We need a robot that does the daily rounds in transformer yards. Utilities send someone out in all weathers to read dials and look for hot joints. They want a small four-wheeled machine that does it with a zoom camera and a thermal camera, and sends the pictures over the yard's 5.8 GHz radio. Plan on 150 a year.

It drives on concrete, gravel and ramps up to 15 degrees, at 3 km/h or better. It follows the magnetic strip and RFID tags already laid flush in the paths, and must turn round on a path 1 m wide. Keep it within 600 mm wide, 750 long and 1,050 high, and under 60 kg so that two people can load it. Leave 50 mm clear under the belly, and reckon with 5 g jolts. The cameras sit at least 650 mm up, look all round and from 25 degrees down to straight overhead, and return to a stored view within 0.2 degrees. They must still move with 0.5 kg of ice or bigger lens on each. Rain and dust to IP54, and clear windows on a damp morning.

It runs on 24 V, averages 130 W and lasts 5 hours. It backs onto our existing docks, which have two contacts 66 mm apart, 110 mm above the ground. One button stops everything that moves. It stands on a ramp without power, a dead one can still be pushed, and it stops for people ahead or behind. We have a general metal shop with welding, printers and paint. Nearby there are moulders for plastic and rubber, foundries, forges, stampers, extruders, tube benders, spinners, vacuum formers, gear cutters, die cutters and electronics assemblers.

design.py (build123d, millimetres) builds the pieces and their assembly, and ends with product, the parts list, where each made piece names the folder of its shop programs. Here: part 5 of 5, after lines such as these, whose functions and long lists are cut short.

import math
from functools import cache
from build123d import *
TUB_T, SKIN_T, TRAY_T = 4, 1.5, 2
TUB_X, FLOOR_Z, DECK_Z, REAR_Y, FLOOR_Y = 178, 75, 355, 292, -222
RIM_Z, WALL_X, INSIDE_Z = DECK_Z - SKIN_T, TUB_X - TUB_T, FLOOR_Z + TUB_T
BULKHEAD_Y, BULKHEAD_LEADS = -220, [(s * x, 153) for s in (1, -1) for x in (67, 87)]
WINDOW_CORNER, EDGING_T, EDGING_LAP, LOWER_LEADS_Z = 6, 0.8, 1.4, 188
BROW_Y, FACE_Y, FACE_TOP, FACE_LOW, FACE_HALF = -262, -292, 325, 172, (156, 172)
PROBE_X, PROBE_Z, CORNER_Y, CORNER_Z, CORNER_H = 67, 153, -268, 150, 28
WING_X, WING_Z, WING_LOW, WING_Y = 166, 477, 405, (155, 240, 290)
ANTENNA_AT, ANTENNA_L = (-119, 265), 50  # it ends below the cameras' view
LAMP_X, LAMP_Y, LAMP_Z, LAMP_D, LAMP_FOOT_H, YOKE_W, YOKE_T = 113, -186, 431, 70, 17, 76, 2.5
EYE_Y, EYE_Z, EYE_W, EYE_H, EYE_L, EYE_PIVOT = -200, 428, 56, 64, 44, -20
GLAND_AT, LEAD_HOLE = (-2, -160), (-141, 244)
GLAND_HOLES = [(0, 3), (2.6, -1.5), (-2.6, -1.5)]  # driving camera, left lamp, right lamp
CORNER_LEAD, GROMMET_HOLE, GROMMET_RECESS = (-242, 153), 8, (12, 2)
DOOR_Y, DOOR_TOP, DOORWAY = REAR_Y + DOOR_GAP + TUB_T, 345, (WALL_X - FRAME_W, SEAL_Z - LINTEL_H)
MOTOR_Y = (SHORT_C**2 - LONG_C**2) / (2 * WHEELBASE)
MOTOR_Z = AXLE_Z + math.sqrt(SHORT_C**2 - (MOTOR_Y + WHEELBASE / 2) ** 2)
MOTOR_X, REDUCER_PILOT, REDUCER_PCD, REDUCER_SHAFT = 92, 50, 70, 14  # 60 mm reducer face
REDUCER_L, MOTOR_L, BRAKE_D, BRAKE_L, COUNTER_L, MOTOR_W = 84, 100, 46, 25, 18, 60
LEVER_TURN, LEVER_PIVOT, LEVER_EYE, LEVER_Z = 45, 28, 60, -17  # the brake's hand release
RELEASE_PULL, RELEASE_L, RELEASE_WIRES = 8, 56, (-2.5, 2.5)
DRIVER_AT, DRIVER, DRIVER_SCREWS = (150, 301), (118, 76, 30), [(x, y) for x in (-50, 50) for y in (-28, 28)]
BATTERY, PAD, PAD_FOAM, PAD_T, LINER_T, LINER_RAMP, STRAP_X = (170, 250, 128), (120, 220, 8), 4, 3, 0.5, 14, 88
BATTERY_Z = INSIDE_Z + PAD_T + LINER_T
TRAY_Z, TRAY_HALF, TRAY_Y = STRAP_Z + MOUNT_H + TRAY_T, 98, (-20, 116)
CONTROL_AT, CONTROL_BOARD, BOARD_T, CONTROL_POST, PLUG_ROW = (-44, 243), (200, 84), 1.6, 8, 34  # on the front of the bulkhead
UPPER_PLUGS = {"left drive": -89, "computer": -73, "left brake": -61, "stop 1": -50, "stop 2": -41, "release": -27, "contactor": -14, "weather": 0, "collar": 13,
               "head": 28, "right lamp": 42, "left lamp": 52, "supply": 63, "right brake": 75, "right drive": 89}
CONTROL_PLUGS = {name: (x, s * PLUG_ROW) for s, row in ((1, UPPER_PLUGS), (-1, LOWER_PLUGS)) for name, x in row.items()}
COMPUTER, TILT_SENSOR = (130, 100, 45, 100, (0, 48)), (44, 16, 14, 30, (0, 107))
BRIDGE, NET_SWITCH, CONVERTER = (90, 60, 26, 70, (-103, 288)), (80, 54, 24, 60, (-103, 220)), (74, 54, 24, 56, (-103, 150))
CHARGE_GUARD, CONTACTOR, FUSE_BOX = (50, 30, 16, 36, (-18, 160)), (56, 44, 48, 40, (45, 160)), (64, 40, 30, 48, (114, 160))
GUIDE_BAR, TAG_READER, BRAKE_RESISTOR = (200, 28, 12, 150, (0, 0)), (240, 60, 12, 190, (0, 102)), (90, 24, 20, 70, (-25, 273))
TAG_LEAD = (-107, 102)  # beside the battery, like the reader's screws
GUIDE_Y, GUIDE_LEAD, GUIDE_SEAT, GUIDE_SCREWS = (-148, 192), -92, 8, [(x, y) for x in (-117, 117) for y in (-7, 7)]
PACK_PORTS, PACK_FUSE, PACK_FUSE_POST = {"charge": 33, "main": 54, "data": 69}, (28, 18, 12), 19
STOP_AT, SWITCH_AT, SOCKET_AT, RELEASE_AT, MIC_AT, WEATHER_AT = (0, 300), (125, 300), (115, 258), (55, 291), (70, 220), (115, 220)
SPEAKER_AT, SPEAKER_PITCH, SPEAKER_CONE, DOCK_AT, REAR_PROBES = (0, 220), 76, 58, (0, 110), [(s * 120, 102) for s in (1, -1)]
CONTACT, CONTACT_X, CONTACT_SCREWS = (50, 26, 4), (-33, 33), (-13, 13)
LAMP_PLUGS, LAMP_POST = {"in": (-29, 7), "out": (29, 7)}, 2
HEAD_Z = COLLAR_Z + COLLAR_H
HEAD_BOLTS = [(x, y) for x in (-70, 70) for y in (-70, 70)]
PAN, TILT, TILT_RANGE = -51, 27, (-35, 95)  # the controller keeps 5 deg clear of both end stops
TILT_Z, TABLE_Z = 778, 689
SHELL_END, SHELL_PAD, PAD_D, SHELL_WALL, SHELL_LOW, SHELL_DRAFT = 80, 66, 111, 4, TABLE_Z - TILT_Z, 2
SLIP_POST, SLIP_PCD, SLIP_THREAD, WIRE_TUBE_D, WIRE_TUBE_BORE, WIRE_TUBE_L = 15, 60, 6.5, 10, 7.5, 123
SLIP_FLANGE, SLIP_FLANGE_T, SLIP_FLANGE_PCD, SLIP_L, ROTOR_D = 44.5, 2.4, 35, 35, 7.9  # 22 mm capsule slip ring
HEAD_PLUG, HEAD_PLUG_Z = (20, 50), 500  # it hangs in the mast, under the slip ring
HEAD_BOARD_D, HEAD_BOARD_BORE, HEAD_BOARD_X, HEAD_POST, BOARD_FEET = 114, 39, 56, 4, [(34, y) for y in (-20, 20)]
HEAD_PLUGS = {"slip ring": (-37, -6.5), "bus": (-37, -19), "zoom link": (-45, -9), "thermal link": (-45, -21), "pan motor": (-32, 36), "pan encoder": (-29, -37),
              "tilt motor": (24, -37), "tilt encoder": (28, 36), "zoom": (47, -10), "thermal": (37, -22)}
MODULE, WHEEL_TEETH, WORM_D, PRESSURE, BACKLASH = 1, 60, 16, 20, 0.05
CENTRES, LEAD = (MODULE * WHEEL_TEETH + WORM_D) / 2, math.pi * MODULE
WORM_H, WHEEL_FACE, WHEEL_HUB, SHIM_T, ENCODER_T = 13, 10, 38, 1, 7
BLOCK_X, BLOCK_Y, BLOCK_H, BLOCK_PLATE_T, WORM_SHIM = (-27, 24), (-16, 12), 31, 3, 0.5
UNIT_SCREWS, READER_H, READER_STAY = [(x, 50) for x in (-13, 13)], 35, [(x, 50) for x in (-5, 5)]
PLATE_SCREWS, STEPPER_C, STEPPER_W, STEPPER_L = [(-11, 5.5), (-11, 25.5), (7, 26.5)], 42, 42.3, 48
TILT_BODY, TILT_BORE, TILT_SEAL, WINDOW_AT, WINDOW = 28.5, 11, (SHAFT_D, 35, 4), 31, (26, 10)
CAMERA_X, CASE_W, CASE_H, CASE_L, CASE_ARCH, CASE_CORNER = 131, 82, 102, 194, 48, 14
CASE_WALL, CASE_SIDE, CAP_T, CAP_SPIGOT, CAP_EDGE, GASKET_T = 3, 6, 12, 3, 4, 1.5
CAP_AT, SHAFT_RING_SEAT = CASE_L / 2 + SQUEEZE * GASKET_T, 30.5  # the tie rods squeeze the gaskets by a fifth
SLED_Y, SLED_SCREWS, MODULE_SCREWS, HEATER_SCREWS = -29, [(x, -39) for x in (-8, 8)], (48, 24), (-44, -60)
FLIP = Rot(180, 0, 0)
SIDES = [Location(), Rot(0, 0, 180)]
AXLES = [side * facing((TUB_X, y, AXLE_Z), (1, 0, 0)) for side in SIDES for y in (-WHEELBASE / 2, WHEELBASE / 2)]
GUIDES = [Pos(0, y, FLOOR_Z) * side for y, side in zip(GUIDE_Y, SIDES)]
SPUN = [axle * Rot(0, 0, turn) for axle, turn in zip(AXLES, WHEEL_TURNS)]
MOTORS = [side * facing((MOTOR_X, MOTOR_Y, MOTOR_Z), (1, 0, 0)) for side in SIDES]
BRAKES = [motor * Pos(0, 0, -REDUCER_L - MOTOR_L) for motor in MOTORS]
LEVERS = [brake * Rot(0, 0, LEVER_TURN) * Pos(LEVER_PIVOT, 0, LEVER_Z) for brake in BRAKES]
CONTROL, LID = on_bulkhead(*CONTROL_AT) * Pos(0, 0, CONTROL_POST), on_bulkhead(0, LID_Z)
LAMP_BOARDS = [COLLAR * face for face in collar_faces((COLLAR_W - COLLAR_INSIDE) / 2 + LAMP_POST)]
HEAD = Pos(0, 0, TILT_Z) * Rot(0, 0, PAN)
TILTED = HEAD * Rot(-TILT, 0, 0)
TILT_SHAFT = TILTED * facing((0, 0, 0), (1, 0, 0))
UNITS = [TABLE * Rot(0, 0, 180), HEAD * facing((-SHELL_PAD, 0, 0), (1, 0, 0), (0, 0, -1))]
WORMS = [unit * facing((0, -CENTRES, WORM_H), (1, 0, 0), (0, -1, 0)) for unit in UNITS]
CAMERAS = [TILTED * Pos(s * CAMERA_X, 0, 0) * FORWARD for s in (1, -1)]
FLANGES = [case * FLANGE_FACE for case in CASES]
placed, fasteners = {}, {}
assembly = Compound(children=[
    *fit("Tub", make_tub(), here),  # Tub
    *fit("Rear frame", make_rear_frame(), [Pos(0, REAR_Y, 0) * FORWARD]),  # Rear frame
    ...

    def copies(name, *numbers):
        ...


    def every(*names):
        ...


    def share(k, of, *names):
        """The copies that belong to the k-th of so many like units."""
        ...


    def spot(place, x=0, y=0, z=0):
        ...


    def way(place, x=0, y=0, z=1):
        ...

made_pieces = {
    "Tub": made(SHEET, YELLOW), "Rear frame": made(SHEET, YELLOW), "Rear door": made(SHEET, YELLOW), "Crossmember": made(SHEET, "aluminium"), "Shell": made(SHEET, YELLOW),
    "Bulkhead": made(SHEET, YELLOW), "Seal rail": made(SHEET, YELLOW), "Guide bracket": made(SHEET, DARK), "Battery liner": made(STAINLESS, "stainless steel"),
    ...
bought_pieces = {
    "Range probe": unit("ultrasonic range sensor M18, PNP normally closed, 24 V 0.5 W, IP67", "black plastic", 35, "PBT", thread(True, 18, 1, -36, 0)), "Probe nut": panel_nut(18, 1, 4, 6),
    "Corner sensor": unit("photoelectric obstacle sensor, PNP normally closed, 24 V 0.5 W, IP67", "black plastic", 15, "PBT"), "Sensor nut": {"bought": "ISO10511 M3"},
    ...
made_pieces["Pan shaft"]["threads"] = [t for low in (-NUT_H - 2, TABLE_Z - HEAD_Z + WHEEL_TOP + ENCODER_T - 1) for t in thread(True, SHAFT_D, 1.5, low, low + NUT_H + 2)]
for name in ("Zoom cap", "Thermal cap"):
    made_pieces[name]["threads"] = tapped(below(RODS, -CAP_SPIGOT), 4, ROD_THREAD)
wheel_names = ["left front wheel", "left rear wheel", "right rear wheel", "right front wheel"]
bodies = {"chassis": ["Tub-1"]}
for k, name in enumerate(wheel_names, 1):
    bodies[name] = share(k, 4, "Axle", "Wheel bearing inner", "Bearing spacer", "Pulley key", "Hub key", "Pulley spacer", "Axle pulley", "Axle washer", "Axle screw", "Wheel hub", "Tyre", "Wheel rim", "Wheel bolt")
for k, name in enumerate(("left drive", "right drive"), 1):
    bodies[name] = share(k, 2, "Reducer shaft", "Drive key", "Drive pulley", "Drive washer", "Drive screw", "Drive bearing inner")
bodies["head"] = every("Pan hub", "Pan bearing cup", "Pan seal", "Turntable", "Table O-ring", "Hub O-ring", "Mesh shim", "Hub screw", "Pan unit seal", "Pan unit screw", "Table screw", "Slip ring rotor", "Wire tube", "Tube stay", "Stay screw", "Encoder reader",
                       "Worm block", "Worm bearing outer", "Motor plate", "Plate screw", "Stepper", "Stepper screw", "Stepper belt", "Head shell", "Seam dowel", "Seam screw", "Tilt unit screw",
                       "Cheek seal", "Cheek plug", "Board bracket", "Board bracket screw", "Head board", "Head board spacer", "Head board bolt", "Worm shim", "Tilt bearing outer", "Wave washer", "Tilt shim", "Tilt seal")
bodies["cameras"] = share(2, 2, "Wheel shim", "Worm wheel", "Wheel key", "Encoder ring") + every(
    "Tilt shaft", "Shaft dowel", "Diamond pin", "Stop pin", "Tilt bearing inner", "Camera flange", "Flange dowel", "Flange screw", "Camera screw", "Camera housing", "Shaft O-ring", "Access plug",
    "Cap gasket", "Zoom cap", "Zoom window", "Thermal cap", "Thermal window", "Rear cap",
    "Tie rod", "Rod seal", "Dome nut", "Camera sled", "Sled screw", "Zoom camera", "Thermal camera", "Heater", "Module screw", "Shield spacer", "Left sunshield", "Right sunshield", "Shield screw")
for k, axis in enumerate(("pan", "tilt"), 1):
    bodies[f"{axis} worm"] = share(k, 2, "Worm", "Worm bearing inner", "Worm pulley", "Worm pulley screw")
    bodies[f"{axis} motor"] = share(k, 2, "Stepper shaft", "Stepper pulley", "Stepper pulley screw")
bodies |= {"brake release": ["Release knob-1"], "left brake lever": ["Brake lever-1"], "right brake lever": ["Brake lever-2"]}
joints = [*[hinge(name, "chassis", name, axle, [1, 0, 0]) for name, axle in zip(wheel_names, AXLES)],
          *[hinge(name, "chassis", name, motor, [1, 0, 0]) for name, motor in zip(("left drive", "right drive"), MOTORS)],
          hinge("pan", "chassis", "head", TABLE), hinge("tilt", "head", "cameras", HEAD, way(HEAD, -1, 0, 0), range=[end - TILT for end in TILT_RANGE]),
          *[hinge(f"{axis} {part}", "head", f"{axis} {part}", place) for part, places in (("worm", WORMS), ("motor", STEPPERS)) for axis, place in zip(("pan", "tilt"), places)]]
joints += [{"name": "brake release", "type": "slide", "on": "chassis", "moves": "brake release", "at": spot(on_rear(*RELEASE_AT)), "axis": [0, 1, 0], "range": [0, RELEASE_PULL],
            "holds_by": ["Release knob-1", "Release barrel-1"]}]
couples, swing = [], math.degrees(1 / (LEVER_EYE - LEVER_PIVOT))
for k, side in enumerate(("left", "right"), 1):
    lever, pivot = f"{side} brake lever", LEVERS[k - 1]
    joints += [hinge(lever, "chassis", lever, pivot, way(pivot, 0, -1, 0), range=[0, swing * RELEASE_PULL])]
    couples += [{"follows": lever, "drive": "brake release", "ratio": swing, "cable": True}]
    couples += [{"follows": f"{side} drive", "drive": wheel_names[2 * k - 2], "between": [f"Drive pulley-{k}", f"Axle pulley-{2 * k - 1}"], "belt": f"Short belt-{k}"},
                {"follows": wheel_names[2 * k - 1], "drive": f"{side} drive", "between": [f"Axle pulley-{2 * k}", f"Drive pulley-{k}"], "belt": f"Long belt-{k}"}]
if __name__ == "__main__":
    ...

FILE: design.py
    for k, axis in enumerate(("pan", "tilt"), 1):
        couples += [{"follows": f"{axis} worm", "drive": axis, "ratio": WHEEL_TEETH, "between": [f"Worm-{k}", f"Worm wheel-{k}"]},
                    {"follows": f"{axis} motor", "drive": f"{axis} worm", "between": [f"Stepper pulley-{k}", f"Worm pulley-{k}"], "belt": f"Stepper belt-{k}"}]
    stops = [{"joint": "tilt", "at": end - TILT, "between": ["Stop pin-1", "Head shell-2"]} for end in TILT_RANGE]
    # Wheels: 0.8 N m x 36 x 0.8 = 23 N m at 84 rpm, 1.1 m/s. The drivers ramp at 1 m/s2; the computer keeps to 0.85 m/s on ramps and 0.5 m/s at steps, and cuts the torque at 20 deg of pitch.
    # Brakes: 2 x 0.3 N m x 36 / 0.125 m = 173 N, over the 152 N that a ramp of 15 deg asks; with the reducers' losses 216 N, under the 300 N that lift the rear wheels.
    # Head, at 1.5 A a phase: 0.38 N m running and 0.55 N m at rest, x 60 x 0.26 for the worm at its worst x 0.95 for the belt = 5.6 and 8.1 N m. The worms run in PTFE gear grease and lock themselves.
    drives = [*[{"joint": wheel_names[2 * k - 2], "by": [f"Reducer-{k}", f"Reducer shaft-{k}"], "rated": 23, "peak": 44, "speed": 500, "brake": True} for k in (1, 2)],
              *[{"joint": axis, "by": [f"Stepper-{k}", f"Stepper shaft-{k}"], "rated": 5.5, "peak": 8, "speed": speed} for k, axis, speed in ((1, "pan", 60), (2, "tilt", 30))]]

    def paired(kind, name, hosts):
        """A join of each copy to the copy that it sits in."""
        return [[copy, hosts[k * len(hosts) // len(placed[name])], kind] for k, copy in enumerate(copies(name))]

    joins = [*[[f"{name}-1", "Tub-1", "weld"] for name in ("Rear frame", "Bulkhead", "Seal rail")], ["Seal rail-1", "Rear frame-1", "weld"], ["Mast-1", "Mast foot-1", "weld"],  # TIG
             ["Zoom window-1", "Zoom cap-1", "glue"], ["Thermal window-1", "Thermal cap-1", "glue"], ["End seal-1", "Bulkhead-1", "glue"], ["End seal-2", "Seal rail-1", "glue"],
             ["Battery pad-1", "Tub-1", "glue"], ["Battery pad-2", "Battery strap-1", "glue"], *paired("glue", "Battery liner", copies("Battery pad")),
             ["Door gasket-1", "Rear door-1", "glue"], ["Lid gasket-1", "Board lid-1", "glue"], *paired("glue", "Mesh shim", copies("Worm block")), *paired("glue", "Shell seal", ["Tub-1"]),
             ["Encoder ring-2", "Tilt shaft-1", "glue"], *paired("glue", "Worm bearing outer", copies("Worm block")),  # retaining compound, which leaves no play to add to the backlash
             ["Diamond pin-1", "Tilt shaft-1", "glue"],  # retaining compound, with its lands turned across the line to the dowel
             *paired("glue", "Lamp panel", ["Collar-1"]),  # bedded in clear silicone, which also seals the lamps and screws
             *[join for name in ("Amber LED", "Green LED", "Red LED") for join in paired("solder", name, copies("Lamp board"))],
             *[join for name, host in (("Crossmember nut", "Crossmember"), ("Mast nut", "Crossmember"), ("Cover nut", "Front cover"), ("Lid standoff", "Bulkhead"), ("Rail standoff", "Seal rail"),
                                       ("Door standoff", "Rear frame"), ("Strap nut", "Battery strap"), ("Stop nut", "Battery stop"), ("Slip ring nut", "Slip ring plate"), ("Head board spacer", "Board bracket"),
                                       ("Board standoff", "Bulkhead"), ("Wheel bearing inner", "Axle"), ("Axle seal", "Bearing housing"), ("Pan bearing cup", "Pan hub"), ("Pan seal", "Pan hub"),
                                       ("Drive bearing inner", "Drive pulley"), ("Worm bearing inner", "Worm"), ("Tilt bearing inner", "Tilt shaft"), ("Tilt seal", "Head shell"),
                                       ("Flange dowel", "Camera flange"), ("Shaft dowel", "Tilt shaft"), ("Wire tube", "Slip ring rotor"), ("Wire tube", "Tube stay"))
               for join in paired("press", name, copies(host))],
             *paired("press", "Seam dowel", ["Head shell-2"]), *paired("press", "Cheek plug", ["Head shell-1"]), ["Stop pin-1", "Worm wheel-2", "press"]]

    def put(names, travel=40, toward=None, flip=1):
        """One step for each way that these copies come from: along their own z, unless it is given."""
        steps = {}
        for copy in names:
            name, _, k = copy.rpartition("-")
            steps.setdefault(tuple(toward or way(placed[name][int(k) - 1], z=flip)), []).append(copy)
        return [{"put": group, "from": list(direction), "travel": travel} for direction, group in steps.items()]

    def drop(*names, travel=60, flip=1):
        return [step for name in names for step in put(copies(name) if name in placed else [name], travel, flip=flip)]

    def together(names, direction, travel):
        return [{"put": names, "from": direction, "travel": travel}]

    def group(name, first, *steps):
        return [{"group": name, "steps": [{"put": first}, *[step for part in steps for step in part]]}]

    def belt_on(copy):
        return [{"put": [copy], "in_place": "threaded"}]

    def bearing(kind, k):
        return [f"{kind} bearing outer-{k}", f"{kind} bearing inner-{k}"]

    TOP, BOTTOM, FRONT, BACK = [0, 0, 1], [0, 0, -1], [0, -1, 0], [0, 1, 0]
    order = [{"put": ["Tub-1"]}, *put(["Bulkhead-1"], 90, FRONT), *put(["Rear frame-1"], 20, BACK), *put(["Seal rail-1"], 20), *drop("Door standoff", "Rail standoff", "Lid standoff", "Board standoff", travel=12, flip=-1),
             *drop("Side grommet", "Bulkhead grommet", "Upper edging", "Lower edging", "Floor grommet", "Drain valve", travel=10), *drop("Tag reader", "Floor screw"),
             *drop("Guide sensor", travel=20, flip=-1), *drop("Guide sensor screw", travel=20), *drop("Guide bracket", travel=20, flip=-1), *drop("Guide screw", travel=10)]
    for k, (axle, spun) in enumerate(zip(AXLES, SPUN), 1):
        out, inward, keyed = way(axle), way(axle, z=-1), way(spun, 1, 0, 0)
        order += group(f"axle unit {k}", [f"Bearing housing-{k}"], together(bearing("Wheel", 2 * k - 1), out, 80), drop(f"Bearing spacer-{k}"), together(bearing("Wheel", 2 * k), out, 40),
                       drop(f"Circlip-{k}", f"Axle seal-{k}"), put([f"Housing O-ring-{k}"], 30, inward), put([f"Axle-{k}"], 130),
                       put([f"Pulley spacer-{k}"], 60, inward), put([f"Pulley key-{k}", f"Hub key-{k}"], 10, keyed))
        from_above = [way(axle, z=-90), [0, -math.copysign(15, axle.position.Y), 0], [0, 0, 320]]
        order += [*together([f"@axle unit {k}"], out, 90), *[{"put": share(k, 4, name), "path": from_above} for name in ("Housing screw seal", "Housing screw", "Axle pulley")],
                  *put([f"Wheel hub-{k}"], 60), *put(share(k, 4, "Axle washer"), 10), *put(share(k, 4, "Axle screw"), 20)]
    for k, side in enumerate(SIDES, 1):
        order += [{"put": [f"Motor driver-{k}"], "path": [way(side, -35, 0, 0), way(side, 0, -10, 0), [0, 0, 110]]}, *put(share(k, 2, "Driver screw"), 15)]
    for k, (side, motor) in enumerate(zip(SIDES, MOTORS), 1):
        out, inward, pillar_screws = way(motor), way(motor, z=-1), share(k, 2, "Pillar screw")
        order += group(f"outer plate {k}", [f"Bearing plate-{k}"], put([f"Nut ring-{k}"], 20, inward), put(share(k, 2, "Jack screw", "Long jack screw"), 25))
        order += group(f"drive {k}", [f"Motor bracket-{k}"], together(share(k, 2, "Reducer", "Reducer shaft", "Drive motor", "Motor brake", "Brake lever", "Motor encoder"), inward, 70),
                       put(share(k, 2, "Reducer screw"), 20), put([f"Drive key-{k}"], 8, way(motor, 1, 0, 0)), put([f"Drive pulley-{k}"], 80), drop(f"Drive washer-{k}", f"Drive screw-{k}", travel=30),
                       together(bearing("Drive", k), out, 15), put(share(k, 2, "Cradle pillar"), 10), put(pillar_screws[:3], 20), belt_on(f"Short belt-{k}"), belt_on(f"Long belt-{k}"),
                       together([f"@outer plate {k}"], out, 25), put(pillar_screws[3:], 20))
        # The belts hang slack on the drive pulley, and are laid over the axle pulleys while the cradle is still free to come nearer.
        order += [{"put": [f"@drive {k}"], "path": [way(side, 0, -MOTOR_Y, 0), [0, 0, 190]]}, *put(share(k, 2, "Bracket washer"), 5), *put(share(k, 2, "Bracket screw"), 25)]
    order += [*drop("Wall plug", "Brake resistor", "Resistor screw", travel=15), *drop("Battery pad-1", "Battery liner-1", travel=290),
              *group("strap", ["Battery strap-1"], drop("Strap nut", travel=5), drop("Battery pad-2", "Battery liner-2", travel=140), drop("Rubber mount"), put(share(1, 2, "Mount screw"), 10)),
              *together(["@strap"], TOP, 290),
              *put(["Battery-1"], 430, BACK), *group("battery stop", ["Battery stop-1"], drop("Stop nut", travel=5)), {"put": ["@battery stop"], "path": [[0, 0, 7], [0, 180, 0]]}, *drop("Battery screw", "Charge fuse", "Fuse screw", travel=25),
              *group("tray", ["Tray-1"], drop("Computer", "Tilt sensor", "Tray screw")),
              *together(["@tray"], TOP, 150), *put(share(2, 2, "Mount screw"), 10),
              *group("crossmember", ["Crossmember-1"], drop("Crossmember nut", "Mast nut", "Mast grommet", travel=8)), *together(["@crossmember"], TOP, 50), *drop("Crossmember screw"),
              *group("shell", ["Shell-1"], drop("Deck grommet", "Gland", "Gland nut", "Lamp foot", "Lamp bracket", "Lamp bolt", "Lamp bolt seal", "Lamp nut",
                                                "Eye bracket", "Eye screw", "Eye screw seal", "Eye nut", travel=40),
                     *[together(share(k, 2, "Spotlight", "Spotlight face", "Spotlight lens"), FRONT, 60) for k in (1, 2)], together(every("Driving camera", "Driving lens"), FRONT, 60), drop("Pivot screw", travel=12)),
              *put(["Shell seal-1"], 10, [1, 0, 0]), *put(["Shell seal-2"], 10, [-1, 0, 0]), *put(copies("End seal"), 20, TOP), *together(["@shell"], TOP, 120), *drop("Deck screw seal", "Deck screw", travel=12),
              *drop("Control board", "Board screw"), *group("front", ["Nose-1"], put(share(1, 2, "Range probe")), put(share(1, 2, "Probe nut"))),
              *together(["@front"], FRONT, 110), *drop("Nose screw", travel=12), *drop("Corner bracket", "Corner screw", "Corner sensor", "Sensor bolt", "Sensor nut", travel=40),
              *group("wing", ["Wing-1"], drop("Antenna", "Antenna nut", travel=20)), *put(share(1, 2, "Wing seal"), 5), *together(["@wing"], TOP, 20),
              *put(share(2, 2, "Wing seal"), 5), *drop("Wing screw", travel=12),
              *group("mast", ["Mast foot-1"], drop("Mast"), drop("Mast O-ring", travel=5, flip=-1)), *together(["@mast"], TOP, 20), *drop("Mast bolt seal", travel=5), *drop("Mast bolt", travel=30),
              *group("adapter", ["Adapter-1"], drop("Adapter O-ring", travel=10, flip=-1)), *together(["@adapter"], TOP, 30), *drop("Adapter screw", travel=30)]
    for k in range(1, 5):
        order += group(f"lamp board {k}", [f"Lamp board-{k}"], put(share(k, 4, "Amber LED", "Green LED", "Red LED"), 6))
    order += [*group("collar", ["Collar-1"], drop("Lamp panel", "Panel screw", travel=20), drop("Lamp spacer", travel=15, flip=-1),
                     *[together([f"@lamp board {k}"], way(board, z=-1), 20) for k, board in enumerate(LAMP_BOARDS, 1)], drop("Panel nut", travel=15)),
              *drop("Collar gasket-1"), *together(["@collar"], TOP, 20), *drop("Head spacer", "Collar gasket-2"), *drop("Head plug", travel=130)]
    for k, worm in enumerate(WORMS, 1):
        order += group(f"worm {k}", [f"Worm-{k}"], together(bearing("Worm", 2 * k - 1), way(worm, z=-1), 10), together(bearing("Worm", 2 * k), way(worm), 30))
        order += group(f"belt set {k}", share(k, 2, "Stepper pulley", "Worm pulley"), belt_on(f"Stepper belt-{k}"))
        order += group(f"worm unit {k}", [f"Worm block-{k}"], put([f"Mesh shim-{k}"], 10, way(UNITS[k - 1], 0, 1, 0)), drop(f"Worm shim-{k}"),
                       together([f"@worm {k}"], way(worm), 55), drop(f"Motor plate-{k}"), put(share(k, 2, "Plate screw"), 12),
                       together(share(k, 2, "Stepper", "Stepper shaft"), way(worm, z=-1), 25), put(share(k, 2, "Stepper screw"), 10),
                       together([f"@belt set {k}"], way(worm), 20), put(share(k, 2, "Stepper pulley screw", "Worm pulley screw"), 40))
    left, right = way(HEAD, 1, 0, 0), way(HEAD, -1, 0, 0)
    into_mesh = lambda k, rise: [{"put": [f"@worm unit {k}"], "path": [way(UNITS[k - 1], 0, -2.4, 0), way(UNITS[k - 1], z=rise)]}]
    order += [*group("tilt wheel", ["Worm wheel-2"], drop("Stop pin", travel=20)),
              *group("tilt shaft", ["Tilt shaft-1"], drop("Shaft dowel", "Diamond pin", travel=10), put(["Encoder ring-2"], 60, right), put(["Wheel key-2"], 8, way(TILT_SHAFT, 1, 0, 0)), together(["@tilt wheel"], right, 60), put(["Wheel shim-2"], 40, right),
                     together(bearing("Tilt", 2), right, 30), together(bearing("Tilt", 1), left, 30)),
              *group("right half", ["Head shell-2"], put(["Tilt shim-1"], 80, left), put(copies("Seam dowel"), 10, left), together(["@tilt shaft"], left, 100), into_mesh(2, 170),
                     drop("Encoder reader-2", travel=170), drop("Cheek seal", "Tilt unit screw", travel=20)),
              *group("left half", ["Head shell-1"], put(["Wave washer-1"], 80, right), drop("Cheek plug", travel=10)),
              *group("head board", ["Board bracket-1"], drop("Head board spacer", "Head board", "Head board bolt", travel=10)),
              *group("slip ring", ["Slip ring plate-1"], drop("Slip ring nut", travel=5), together(every("Slip ring", "Slip ring rotor"), BOTTOM, 15), drop("Slip ring screw", "Wire tube", travel=12)),
              *group("pan hub", ["Pan hub-1"], drop("Pan bearing cup", "Pan bearing cone", "Pan seal", "Hub O-ring", "Turntable", "Hub screw", "Table O-ring", travel=30)),
              *group("pedestal", ["Pedestal-1"], drop("Pan O-ring")),
              *group("head", ["Pan shaft-1"], together(["@pan hub"], TOP, 90), drop("Wheel shim-1"), put(["Wheel key-1"], 8, [1, 0, 0]), drop("Worm wheel-1", "Encoder ring-1", "Locknut-2"), into_mesh(1, 40),
                     drop("Encoder reader-1", "Pan unit seal", "Pan unit screw"), drop("Tube stay", "Stay screw", travel=10), together(["@right half"], right, 190), put(share(1, 2, "Table screw"), 25),
                     put(["Pedestal key-1"], 8, [1, 0, 0]), together(["@pedestal"], BOTTOM, 80), drop("Locknut-1", "Slip ring post", travel=15), together(["@slip ring"], BOTTOM, 130), drop("Post screw", travel=12),
                     together(["@head board"], left, 70), drop("Board bracket screw", travel=10),
                     # The head's leads are all plugged in here, while its left side is open. The first three table screws stay slack until the seam is closed.
                     together(["@left half"], left, 110), drop("Seam screw", "Tilt seal", travel=25), put(share(2, 2, "Table screw"), 80), drop("Port plug", travel=15)),
              *together(["@head"], TOP, 60), *[{"put": [copy], "path": [[0, 0, 62], [x, y, 0]]} for name in ("Head bolt seal", "Head bolt") for copy, (x, y) in zip(copies(name), HEAD_BOLTS)]]

    for k, (camera, kind) in enumerate(zip(CAMERAS, ("Zoom", "Thermal")), 1):
        ahead, up = way(camera), way(camera, 0, 1, 0)
        order += group(f"housing {k}", [f"Camera flange-{k}"], drop(f"Flange dowel-{k}", f"Shaft O-ring-{k}", travel=12, flip=-1), put([f"Camera housing-{k}"], 12, way(FLANGES[k - 1], z=-1)), put(share(k, 2, "Flange screw"), 20))
        order += group(f"insert {k}", [f"{kind} cap-1"], drop(f"{kind} window"), drop(f"Cap gasket-{k}", f"Camera sled-{k}", travel=20, flip=-1), put(share(k, 2, "Sled screw"), 12),
                       put([f"{kind} camera-1"], 30, way(camera, z=-1)), put([f"Heater-{k}"], 30, up), put(share(k, 2, "Module screw"), 10), put(share(k, 2, "Tie rod"), 10, flip=-1))
        order += [*together([f"@housing {k}"], way(FLANGES[k - 1], z=-1), 20), *put(share(k, 2, "Camera screw"), 95), *drop(f"Access plug-{k}", travel=10), *together([f"@insert {k}"], ahead, 220),
                  *drop(f"Cap gasket-{k + 2}", f"Rear cap-{k}", travel=25), *put(share(k, 2, "Rod seal"), 10), *put(share(k, 2, "Dome nut"), 10), *put(share(k, 2, "Shield spacer"), 5),
                  *put([("Left", "Right")[k - 1] + " sunshield-1"], 100, up), *put(share(k, 2, "Shield screw"), 15)]
    order += [*group("dock", ["Dock block-1"], drop("Dock contact", "Contact screw", "Contact seal", "Contact nut")),
              *group("door", ["Rear door-1"], drop("Door gasket", "Switch seal", "Socket seal", "Rear probe seal", "Range probe seal", "Stop button", "Main switch", "Switch nut", "Stop mushroom", "Stop contacts",
                                                   "Charge socket", "Microphone", "Weather probe", "Rear probe nut"),
                     together(every("Release barrel", "Release knob"), BACK, 70), drop("Socket nut"),
                     put(share(2, 2, "Range probe")), put(share(2, 2, "Probe nut")),
                     drop("Speaker gasket", "Speaker", "Radio bridge", "Network switch", "Converter", "Charge guard", "Contactor", "Fuse box", "Rear screw seal", "Rear screw", "Dock gasket"),
                     together(["@dock"], BACK, 30), drop("Dock screw")),
              *together(["@door"], BACK, 70), *drop("Door screw", travel=15), *[step for k in (1, 2) for step in together(share(k, 2, "Fixed hinge leaf", "Door hinge leaf"), BACK, 40)],
              *drop("Hinge screw", travel=10),
              # Every lead is plugged into the control board here, from the open front.
              *group("lid", ["Board lid-1"], drop("Lid gasket", travel=10, flip=-1)), {"put": ["@lid"], "path": [[0, -40, 0], [0, 0, 6], [0, -60, 0]]},
              *[{"put": copies(name), "path": [[0, -30, 0], [0, 0, 2], [0, -70, 0]]} for name in ("Lid screw seal", "Lid screw")],
              *group("cover", ["Front cover-1"], drop("Cover nut", travel=5)), *together(["@cover"], FRONT, 60), *drop("Brow screw", "Cover screw"), *drop("Tyre", "Wheel rim", "Wheel bolt", travel=80)]

    def course(d, *corners, body="chassis", frame=Location(), bend=None):
        """The points of a cable that runs straight between these corners and rounds each with 3.5 diameters, or with the radius bend."""
        corners = [Vector(p) for p in corners]
        ways = [(b - a).normalized() for a, b in zip(corners, corners[1:])]
        points = [(corners[0], ways[0])]
        for corner, before, after in zip(corners[1:], ways, ways[1:]):
            radius, half = bend or 3.5 * d, math.radians(before.get_angle(after) / 2)
            back, crown = radius * math.tan(half), corner + (after - before).normalized() * (radius / math.cos(half) - radius)
            points += [(corner - before * back, before), *[(crown, (before + after).normalized())] * (half > 0.5), (corner + after * back, after)]
        points.append((corners[-1], ways[-1]))
        return [[body, spot(frame, *p), way(frame, *heading)] for k, (p, heading) in enumerate(points) if not k or (p - points[k - 1][0]).length > 0.01]

    def cable(d, *corners, finish="black rubber", **on):
        return {"d": d, "finish": finish, "through": course(d, *corners, **on)}

    def plug(name, y, level=302):
        """A socket of the control board, and its lead's way round the board's edge and back through the bulkhead as far as y. The upper ones run over the left motor, at this level."""
        x, face, z = spot(CONTROL, *CONTROL_PLUGS[name], BOARD_T)
        level = level if name in UPPER_PLUGS else LOWER_LEADS_Z
        out = face - 10 - abs(level - z) / 2
        return (x, face, z), (x, out, z), (x, out, level), (x, y, level)

    def aside(name, x, z):
        """From a lower socket down the battery's front, and across to its side."""
        *start, (middle, y, high) = plug(name, -134)
        return *start, (middle, y, high), (middle, y, z), (x, y, z)

    def on_top(unit, x, rise):
        """A terminal of a unit on the tray, and the corner above it."""
        return [(unit[4][0] + x, unit[4][1], to) for to in (TRAY_Z + unit[2] + 6, rise)]

    def on_door(at, depth, y):
        """The back of a unit on the rear door, and the corner in front of it."""
        return [(at[0], to, at[1]) for to in (DOOR_Y - depth, y)]

    def on_wall(unit, x, y, z=0):
        """The same for a socket of a boxed unit."""
        return on_door((unit[4][0] + x, unit[4][1] + z), TUB_T + unit[2] + 6, y)

    def in_driver(s, z, y):
        """A driver's socket, and the corner before it; s is 1 on the left wall."""
        return [(s * (WALL_X - 13), to, z) for to in (s * (DRIVER_AT[0] - DRIVER[0] / 2 - 7), y)]

    def in_lane(lane, y):
        """From the door's hinge side forward under the motor's tail, in one lane of the loom."""
        return [(104 + 8 * (lane % 3), to, 208 - 8 * (lane // 3)) for to in (204, y)]

    def loom(d, start, lane, rise, end, finish="black rubber"):
        """From the door along the loom, and up beside the tray at y = rise."""
        back, (x, y, z) = in_lane(lane, rise)
        return cable(d, *start, back, (x, y, z), (x, y, end[-1][2]), *end[::-1], finish=finish)

    def to_board(d, start, lane, rise, name, finish="black rubber"):
        return loom(d, start, lane, rise, plug(name, rise, 287 + 5 * d), finish)

    def head_plug(name, x):
        z, y = HEAD_PLUGS[name]
        return (x, y, z), (HEAD_BOARD_X - BOARD_T, y, z)

    # Supply rails
    #   24 V main, 66 A at peak: battery 25.6 V 30 Ah with its own 80 A fuse -> main switch, 100 A -> fuse box on the door, on flat twin 2 x 16 mm2, which bears 100 A.
    #   Charging, 29.2 V 8 A, 1.5 mm2: socket or dock contacts -> charge guard, fuse 10 A -> second pole of the main switch -> 10 A fuse on the battery's charge post.
    #     The guard's diodes keep the bare contacts dead off the dock.
    #   24 V drive, one branch a side: fuse 30 A -> one 50 A pole of the contactor -> servo driver, 15 A and 30 A peak, on flat twin 2 x 4 mm2, which bears 40 A.
    #     Over 30 V the driver's chopper feeds its own 75 W braking resistor; a ramp of 15 deg returns 52 W a side at 0.85 m/s.
    #   24 V control, fuse 10 A, 1.5 mm2: -> control board, 4 A, with a fuse each for stop circuit, sensors, spotlights, and the 1.2 A through the slip ring to head board and cameras.
    #   24 V stop, 1.8 A: the contacts of two force-guided relays in series -> both brake coils, the contactor's coil, and by a ring of its own the motor supply of both stepper drivers.
    #   12 V, fuse 10 A, 1.5 mm2: converter, 6 A -> computer, radio bridge, network switch and speaker. The head board makes its own 12 V, 1 A, for the cameras.
    #   5 V, 1 A: on the control board and on the head board, for their logic, the collar lamps, the weather probe and the head's encoders.
    # Loads
    #   Drive motors and their encoders: one cable each to the driver on the wall beside their tail; each driver has one cable from the control board, with RS-485, both torque-off inputs and its brake output.
    #   Brakes: one lead each from the control board, between the stop rail and the driver's brake output.
    #   Stop button: each of its NC contacts has a lead and a relay of its own. Either relay alone takes the power from all four drives and both brake coils, with no software between;
    #     computer, radio and cameras stay on. The controller reads both relays and the contactor's mirror contact, and closes the contactor only after all three have opened.
    #   Hand release: the knob on the door pulls both brakes open by Bowden cables, with no power, and latches; its switch opens the first stop channel. The robot is then pushed by its wing.
    #   Battery: its charge counter gives charge, current and cell voltages over RS-485; the control board checks the voltage against a 2.5 V reference.
    #   Pan and tilt steppers: two chopper drivers on the head board, 1.5 A a phase. Pan and tilt encoders: SPI inputs of the head board.
    #   Cameras: 12 V, 24 V for the fan heaters and Ethernet, in one cable each from the head board, in a loop round the tilt shaft and out through its bore.
    #   Range probes and corner sensors: six protected 24 V inputs of the control board, on which a broken lead reads as an obstacle. Guide bars, front and rear, and tag reader: RS-485.
    #   Weather probe: an input of the control board. Driving camera, attitude sensor, microphone and speaker: the computer.
    # The slip ring's leads get their four small plugs on the bench; these go up the pan shaft one after another, ahead of the wire tube. The supply's plug fits no other socket of the head board.
    # Each camera lead parts at a round plug in the end of the tilt shaft, left out
    # A drawn cable carries both poles, and the mast's network cable two links. Ties, and the spare length that lets the door swing and the head be lifted to its plug, are left out
    POWER, SIGNAL, NETWORK = "#c8581c rubber", "grey rubber", "blue rubber"
    pack, slip_foot = (BATTERY[1] / 2 + 7, BATTERY_Z + 70), HEAD_Z - SLIP_POST - TRAY_T - SLIP_L
    from_pack = lambda port, y: [(PACK_PORTS[port], to, pack[1]) for to in (pack[0] + PACK_FUSE[2] * (port == "charge"), y)]
    on_switch = lambda x, z, y: on_door((SWITCH_AT[0] + x, SWITCH_AT[1] + z), 41.2, y)
    through_gland = [(GLAND_AT[0] + x, GLAND_AT[1] + y) for x, y in GLAND_HOLES]
    cables = [
        # 24 V
        cable(8, *from_pack("main", 162), (88, 212, 205), *on_switch(-5, 0, 224)[::-1], finish=POWER),
        cable(8, *on_switch(5, 0, 226), (146, 226, 255), *on_wall(FUSE_BOX, 18, 228)[::-1], finish=POWER),
        *[cable(6, *on_wall(FUSE_BOX, -10, 218, z), *on_wall(CONTACTOR, 16, 218, z)[::-1], finish=POWER) for z in (-3.5, 3.5)],
        cable(5, *on_wall(FUSE_BOX, -19, 234, -3), (95, 234, 118), (-40, 234, 118), *on_wall(CONVERTER, 22, 234)[::-1], finish=POWER),
        cable(5, *from_pack("charge", 175), (76, 212, 212), *on_switch(0, 7.5, 212)[::-1], finish=POWER),
        cable(5, *on_switch(0, -7.5, 238), *on_wall(CHARGE_GUARD, 14, 238)[::-1], finish=POWER),
        cable(5, *on_wall(CHARGE_GUARD, -14, 252, 3), *on_door(SOCKET_AT, 11.2, 252)[::-1], finish=POWER),
        *[cable(4, *on_wall(CHARGE_GUARD, x, 256, -3), *on_door((DOCK_AT[0] + stud, DOCK_AT[1]), -29.2, 256)[::-1], finish=POWER)
          for x, stud in ((6, CONTACT_X[1] + CONTACT_SCREWS[0]), (-4, CONTACT_X[0] + CONTACT_SCREWS[1]))],
        # 12 V and network on the door
        cable(3, *on_wall(CONVERTER, -8, 242), *on_wall(NET_SWITCH, -8, 242)[::-1]),
        cable(3, *on_wall(CONVERTER, -22, 234), *on_wall(BRIDGE, -22, 234)[::-1]),
        cable(3, *on_wall(CONVERTER, 2, 248), *on_door((-8, SPEAKER_AT[1] - 8), 35.2, 248)[::-1]),
        cable(4, *on_wall(NET_SWITCH, 2, 241), *on_wall(BRIDGE, 2, 241)[::-1], finish=NETWORK),
        cable(5, *on_wall(BRIDGE, 26, 240), (-50, 240, 328), (135, 240, 328), (135, 202, 328), (LEAD_HOLE[0], 202, 328), (*LEAD_HOLE, 328), (*LEAD_HOLE, 395), (*ANTENNA_AT, 435), (*ANTENNA_AT, WING_Z - 12)),
        # From the door into the tub
        loom(6, on_wall(CONTACTOR, 6, 216, 3), 12, -55, in_driver(1, 284, 62), POWER),
        loom(6, on_wall(CONTACTOR, -4, 210, 3), 9, -45, in_driver(-1, 284, -44), POWER),
        to_board(3, on_wall(CONTACTOR, -14, 206), 15, -80, "contactor"),
        to_board(4, on_wall(FUSE_BOX, 2, 216), 13, -90, "supply", POWER),
        to_board(3, [*on_door((STOP_AT[0] - 10, STOP_AT[1]), 47.2, 210), (50, 210, 270)], 1, -15, "stop 1"),
        to_board(3, on_door((STOP_AT[0] + 10, STOP_AT[1]), 47.2, 206), 4, -25, "stop 2"),
        to_board(3, [*on_door((RELEASE_AT[0], RELEASE_AT[1] - 5), 55.2, 230), (60, 230, 190)], 7, -55, "release"),
        to_board(3, on_door(WEATHER_AT, 19.2, 228), 14, -85, "weather", SIGNAL),
        cable(3, *on_door(REAR_PROBES[0], 35.2, 206), *in_lane(17, 140), (94, 60, 120), *aside("left rear probe", 94, 120)[::-1], finish=SIGNAL),
        cable(3, *on_door(REAR_PROBES[1], 35.2, 234), *in_lane(16, 150), (94, 80, 110), *aside("right rear probe", 94, 110)[::-1], finish=SIGNAL),
        loom(3, on_door(MIC_AT, 19.2, 262), 2, 100, on_top(COMPUTER, -28, 304), SIGNAL),
        loom(3, on_door((8, SPEAKER_AT[1]), 35.2, 242), 8, 90, on_top(COMPUTER, 8, 300), SIGNAL),
        loom(4, on_wall(CONVERTER, 10, 212), 6, 0, on_top(COMPUTER, 40, 298)),
        loom(4, on_wall(NET_SWITCH, 22, 238), 11, 80, on_top(COMPUTER, 29, 300), NETWORK),
        loom(4, on_wall(NET_SWITCH, 14, 208), 0, 5, [(0, 5, z) for z in (HEAD_PLUG_Z, 284)], NETWORK),
        # From the tray and the control board
        cable(4, (0, EYE_Y + EYE_L / 2, EYE_Z - 12), (*through_gland[0], EYE_Z - 12), (*through_gland[0], 311), *on_top(COMPUTER, 18, 311)[::-1]),
        cable(3, *on_top(TILT_SENSOR, 0, 297), *on_top(COMPUTER, -12, 297)[::-1], finish=SIGNAL),
        cable(3, *plug("computer", -10), *on_top(COMPUTER, -40, 302)[::-1], finish=SIGNAL),
        cable(3, *aside("battery", 94, 130), (94, -60, 130), (92, 0, pack[1]), (92, 146, pack[1]), *from_pack("data", 146)[::-1], finish=SIGNAL),
        cable(3, *plug("tag", -200), (-96, -134, LOWER_LEADS_Z), (-96, -134, 94), (-96, 85, 94), (*TAG_LEAD, 94), (*TAG_LEAD, FLOOR_Z - GROMMET_RECESS[1]), finish=SIGNAL),
        cable(3, *plug("front guide", -200), *[spot(GUIDES[0], GUIDE_LEAD, 0, z) for z in (LOWER_LEADS_Z - FLOOR_Z, -2)], finish=SIGNAL),
        cable(3, *aside("rear guide", -GUIDE_LEAD, 100), *[spot(GUIDES[1], GUIDE_LEAD, 0, z) for z in (100 - FLOOR_Z, -2)], finish=SIGNAL),
        cable(3, *plug("left drive", -58), *in_driver(-1, 302, -58)[::-1], finish=SIGNAL),
        cable(3, *plug("right drive", -108), *in_driver(1, 302, -108)[::-1], finish=SIGNAL),
        cable(3, *plug("left brake", -200)[:-1], *[spot(BRAKES[0], 0, y, -BRAKE_L / 2) for y in (302 - MOTOR_Z, 28)]),
        cable(3, *plug("right brake", -101), (136, -101, 302), (136, 115, 302), *[spot(BRAKES[1], 0, y, -BRAKE_L / 2) for y in (302 - MOTOR_Z, 28)]),
        cable(5, *plug("head", -125, 312), (0, -5, 310), (0, -5, HEAD_PLUG_Z), finish=POWER),
        *[cable(d, (0, y, HEAD_PLUG_Z + HEAD_PLUG[1]), (0, y, slip_foot), finish=finish) for d, y, finish in ((5, -5, POWER), (4, 5, NETWORK))],
        cable(4, *plug("collar", -125, 308), (-9, -11, 308), (-9, -11, 545), (14, -20, 590), *[spot(LAMP_BOARDS[0] * FLIP, *LAMP_PLUGS["out"], z) for z in (22, BOARD_T)], finish=SIGNAL),
        *[cable(4, *[spot(board * FLIP, *LAMP_PLUGS[name], z) for board, name, z in ((one, "in", BOARD_T), (one, "in", 22), (other, "out", 22), (other, "out", BOARD_T))], finish=SIGNAL)
          for one, other in zip(LAMP_BOARDS[:1] + LAMP_BOARDS[:1:-1], LAMP_BOARDS[::-1])],
    ]
    for s, side, turn, lever, wire in zip((1, -1), ("left", "right"), SIDES, LEVERS, RELEASE_WIRES):
        (y, z), gland, tail = CORNER_LEAD, through_gland[s], MOTOR_X - REDUCER_L - MOTOR_L
        through, eye, pull = s * BULKHEAD_LEADS[1][0], lever * Pos(LEVER_EYE - LEVER_PIVOT, 0), (RELEASE_AT[0] + wire, RELEASE_AT[1])
        sheath = course(5, spot(eye, z=-LEVER_Z), *on_door(pull, 55.2, eye.position.Y)[::-1], bend=34)
        cables += [
            cable(3, *plug(f"{side} probe", -200), (s * PROBE_X, -200, PROBE_Z), (s * PROBE_X, FACE_Y + 36, PROBE_Z), finish=SIGNAL),
            cable(3, *plug(f"{side} corner", -200), (through, -200, z), (through, y, z), (s * (TUB_X + 11.5), y, z), (s * (TUB_X + 11.5), CORNER_Y + 11, z)),
            cable(4, (s * LAMP_X, LAMP_Y + 28, LAMP_Z), (s * LAMP_X, LAMP_Y + 46, LAMP_Z), (s * 60, LAMP_Y + 46, LAMP_Z - 12), (*gland, 402), (*gland, 312), *plug(f"{side} lamp", -205, 312)[::-1]),
            cable(6, (tail + 14, MOTOR_Y, MOTOR_Z + 38), (tail + 14, MOTOR_Y, 309), (-108, -44, 309), *in_driver(-1, 309, -44)[::-1], finish=POWER, frame=turn),
            cable(4, (tail - BRAKE_L - 8, MOTOR_Y, MOTOR_Z + 30), (tail - BRAKE_L - 8, MOTOR_Y, 295), (-130, -66, 295), *in_driver(-1, 295, -66)[::-1], finish=SIGNAL, frame=turn),
            cable(4, *in_driver(1, BRAKE_RESISTOR[4][1], BRAKE_RESISTOR[4][0] + BRAKE_RESISTOR[0] / 2), finish=POWER, frame=turn),
            {"d": 5, "finish": "black plastic", "through": sheath},
            {"d": 1.5, "finish": "stainless steel", "through": [[f"{side} brake lever", spot(eye, z=3), way(eye)], *sheath, ["brake release", spot(placed["Release knob"][0], wire, 0, -40), BACK]]}]
    in_head, unit_z, tail = {"body": "head", "frame": HEAD}, TABLE_Z - TILT_Z, STEPPER_L + 4 - BLOCK_X[1]
    cables += [
        *[cable(3, (x, y, HEAD_Z - SLIP_POST - TRAY_T + 10 - TILT_Z), (x, y, z), (22, 2 * y - 6, z), *head_plug(name, 44), finish=finish, **in_head)
          for name, x, y, z, finish in (("slip ring", -1.5, 1.5, -33, POWER), ("bus", -1.5, -1.5, -33, SIGNAL), ("zoom link", 1.5, 1.5, -37, NETWORK), ("thermal link", 1.5, -1.5, -37, NETWORK))],
        cable(4, (tail, *HEAD_PLUGS["pan motor"][::-1]), head_plug("pan motor", 0)[1], **in_head),
        cable(4, (WORM_H + STEPPER_C + 8 - SHELL_PAD, -CENTRES, tail - 2), (20, -CENTRES, tail - 2), *head_plug("tilt motor", 40), **in_head),
        cable(3, (17.5, -50, unit_z + 27), (32, -50, unit_z + 27), *head_plug("pan encoder", 40), finish=SIGNAL, **in_head),
        cable(3, (READER_H - SHELL_PAD, 50, 12), (32, 50, 12), *head_plug("tilt encoder", 42), finish=SIGNAL, **in_head)]
    for s, name, camera in zip((1, -1), ("zoom", "thermal"), CAMERAS):
        x, (z, y) = WINDOW_AT + 3 * s, HEAD_PLUGS[name]
        inside = course(4, (s * (CAMERA_X - 10), -14, 0), (s * (CAMERA_X - 10), 0, 0), (x, 0, 0), (x, 29, 0), (x, 29, 14), body="cameras", frame=TILTED)
        cables += [{"d": 4, "finish": NETWORK, "through": inside + course(4, (x, 10, z), *head_plug(name, x), **in_head)},
                   cable(2.5, (15 * s, 6, 14), (15 * s, 6, sum(HEATER_SCREWS) / 2 + 14), body="cameras", frame=camera)]

    product = {
        "name": "Substation inspection robot",
        "yearly": 150,
        "pieces": {**{name: {"folder": name.lower().replace(" ", "_"), **entry} for name, entry in made_pieces.items()}, **bought_pieces, **fasteners},
        "bodies": bodies, "joins": joins, "joints": joints, "stops": stops, "couples": couples, "drives": drives, "cables": cables, "order": order,
        "rolls": {"along": FRONT, "wheels": [[name, f"Tyre-{k}"] for k, name in enumerate(wheel_names, 1)]},
        "tools": [{"on": f"{kind} cap-1", "at": spot(camera, z=CAP_AT + CAP_T), "payload_kg": 0.5} for kind, camera in zip(("Zoom", "Thermal"), CAMERAS)],  # it carries no load but its cameras; this is room for ice and larger lenses
        "show": [{"move": {"roll": 500, "pan": -PAN, "tilt": -TILT}, "seconds": 2}, {"move": {"pan": 130, "tilt": 50}, "seconds": 1.5},
                 {"move": {"pan": 60, "tilt": -45}, "seconds": 1.5}, {"move": {"roll": 0, "pan": 0, "tilt": 0}, "seconds": 2}],
        "spec": {"grams": 50000, "volts": 24, "watts": 130, "run_hours": 5, "hot": dict.fromkeys(copies("Heater"), 40), "size": [540, None, None]},
    }
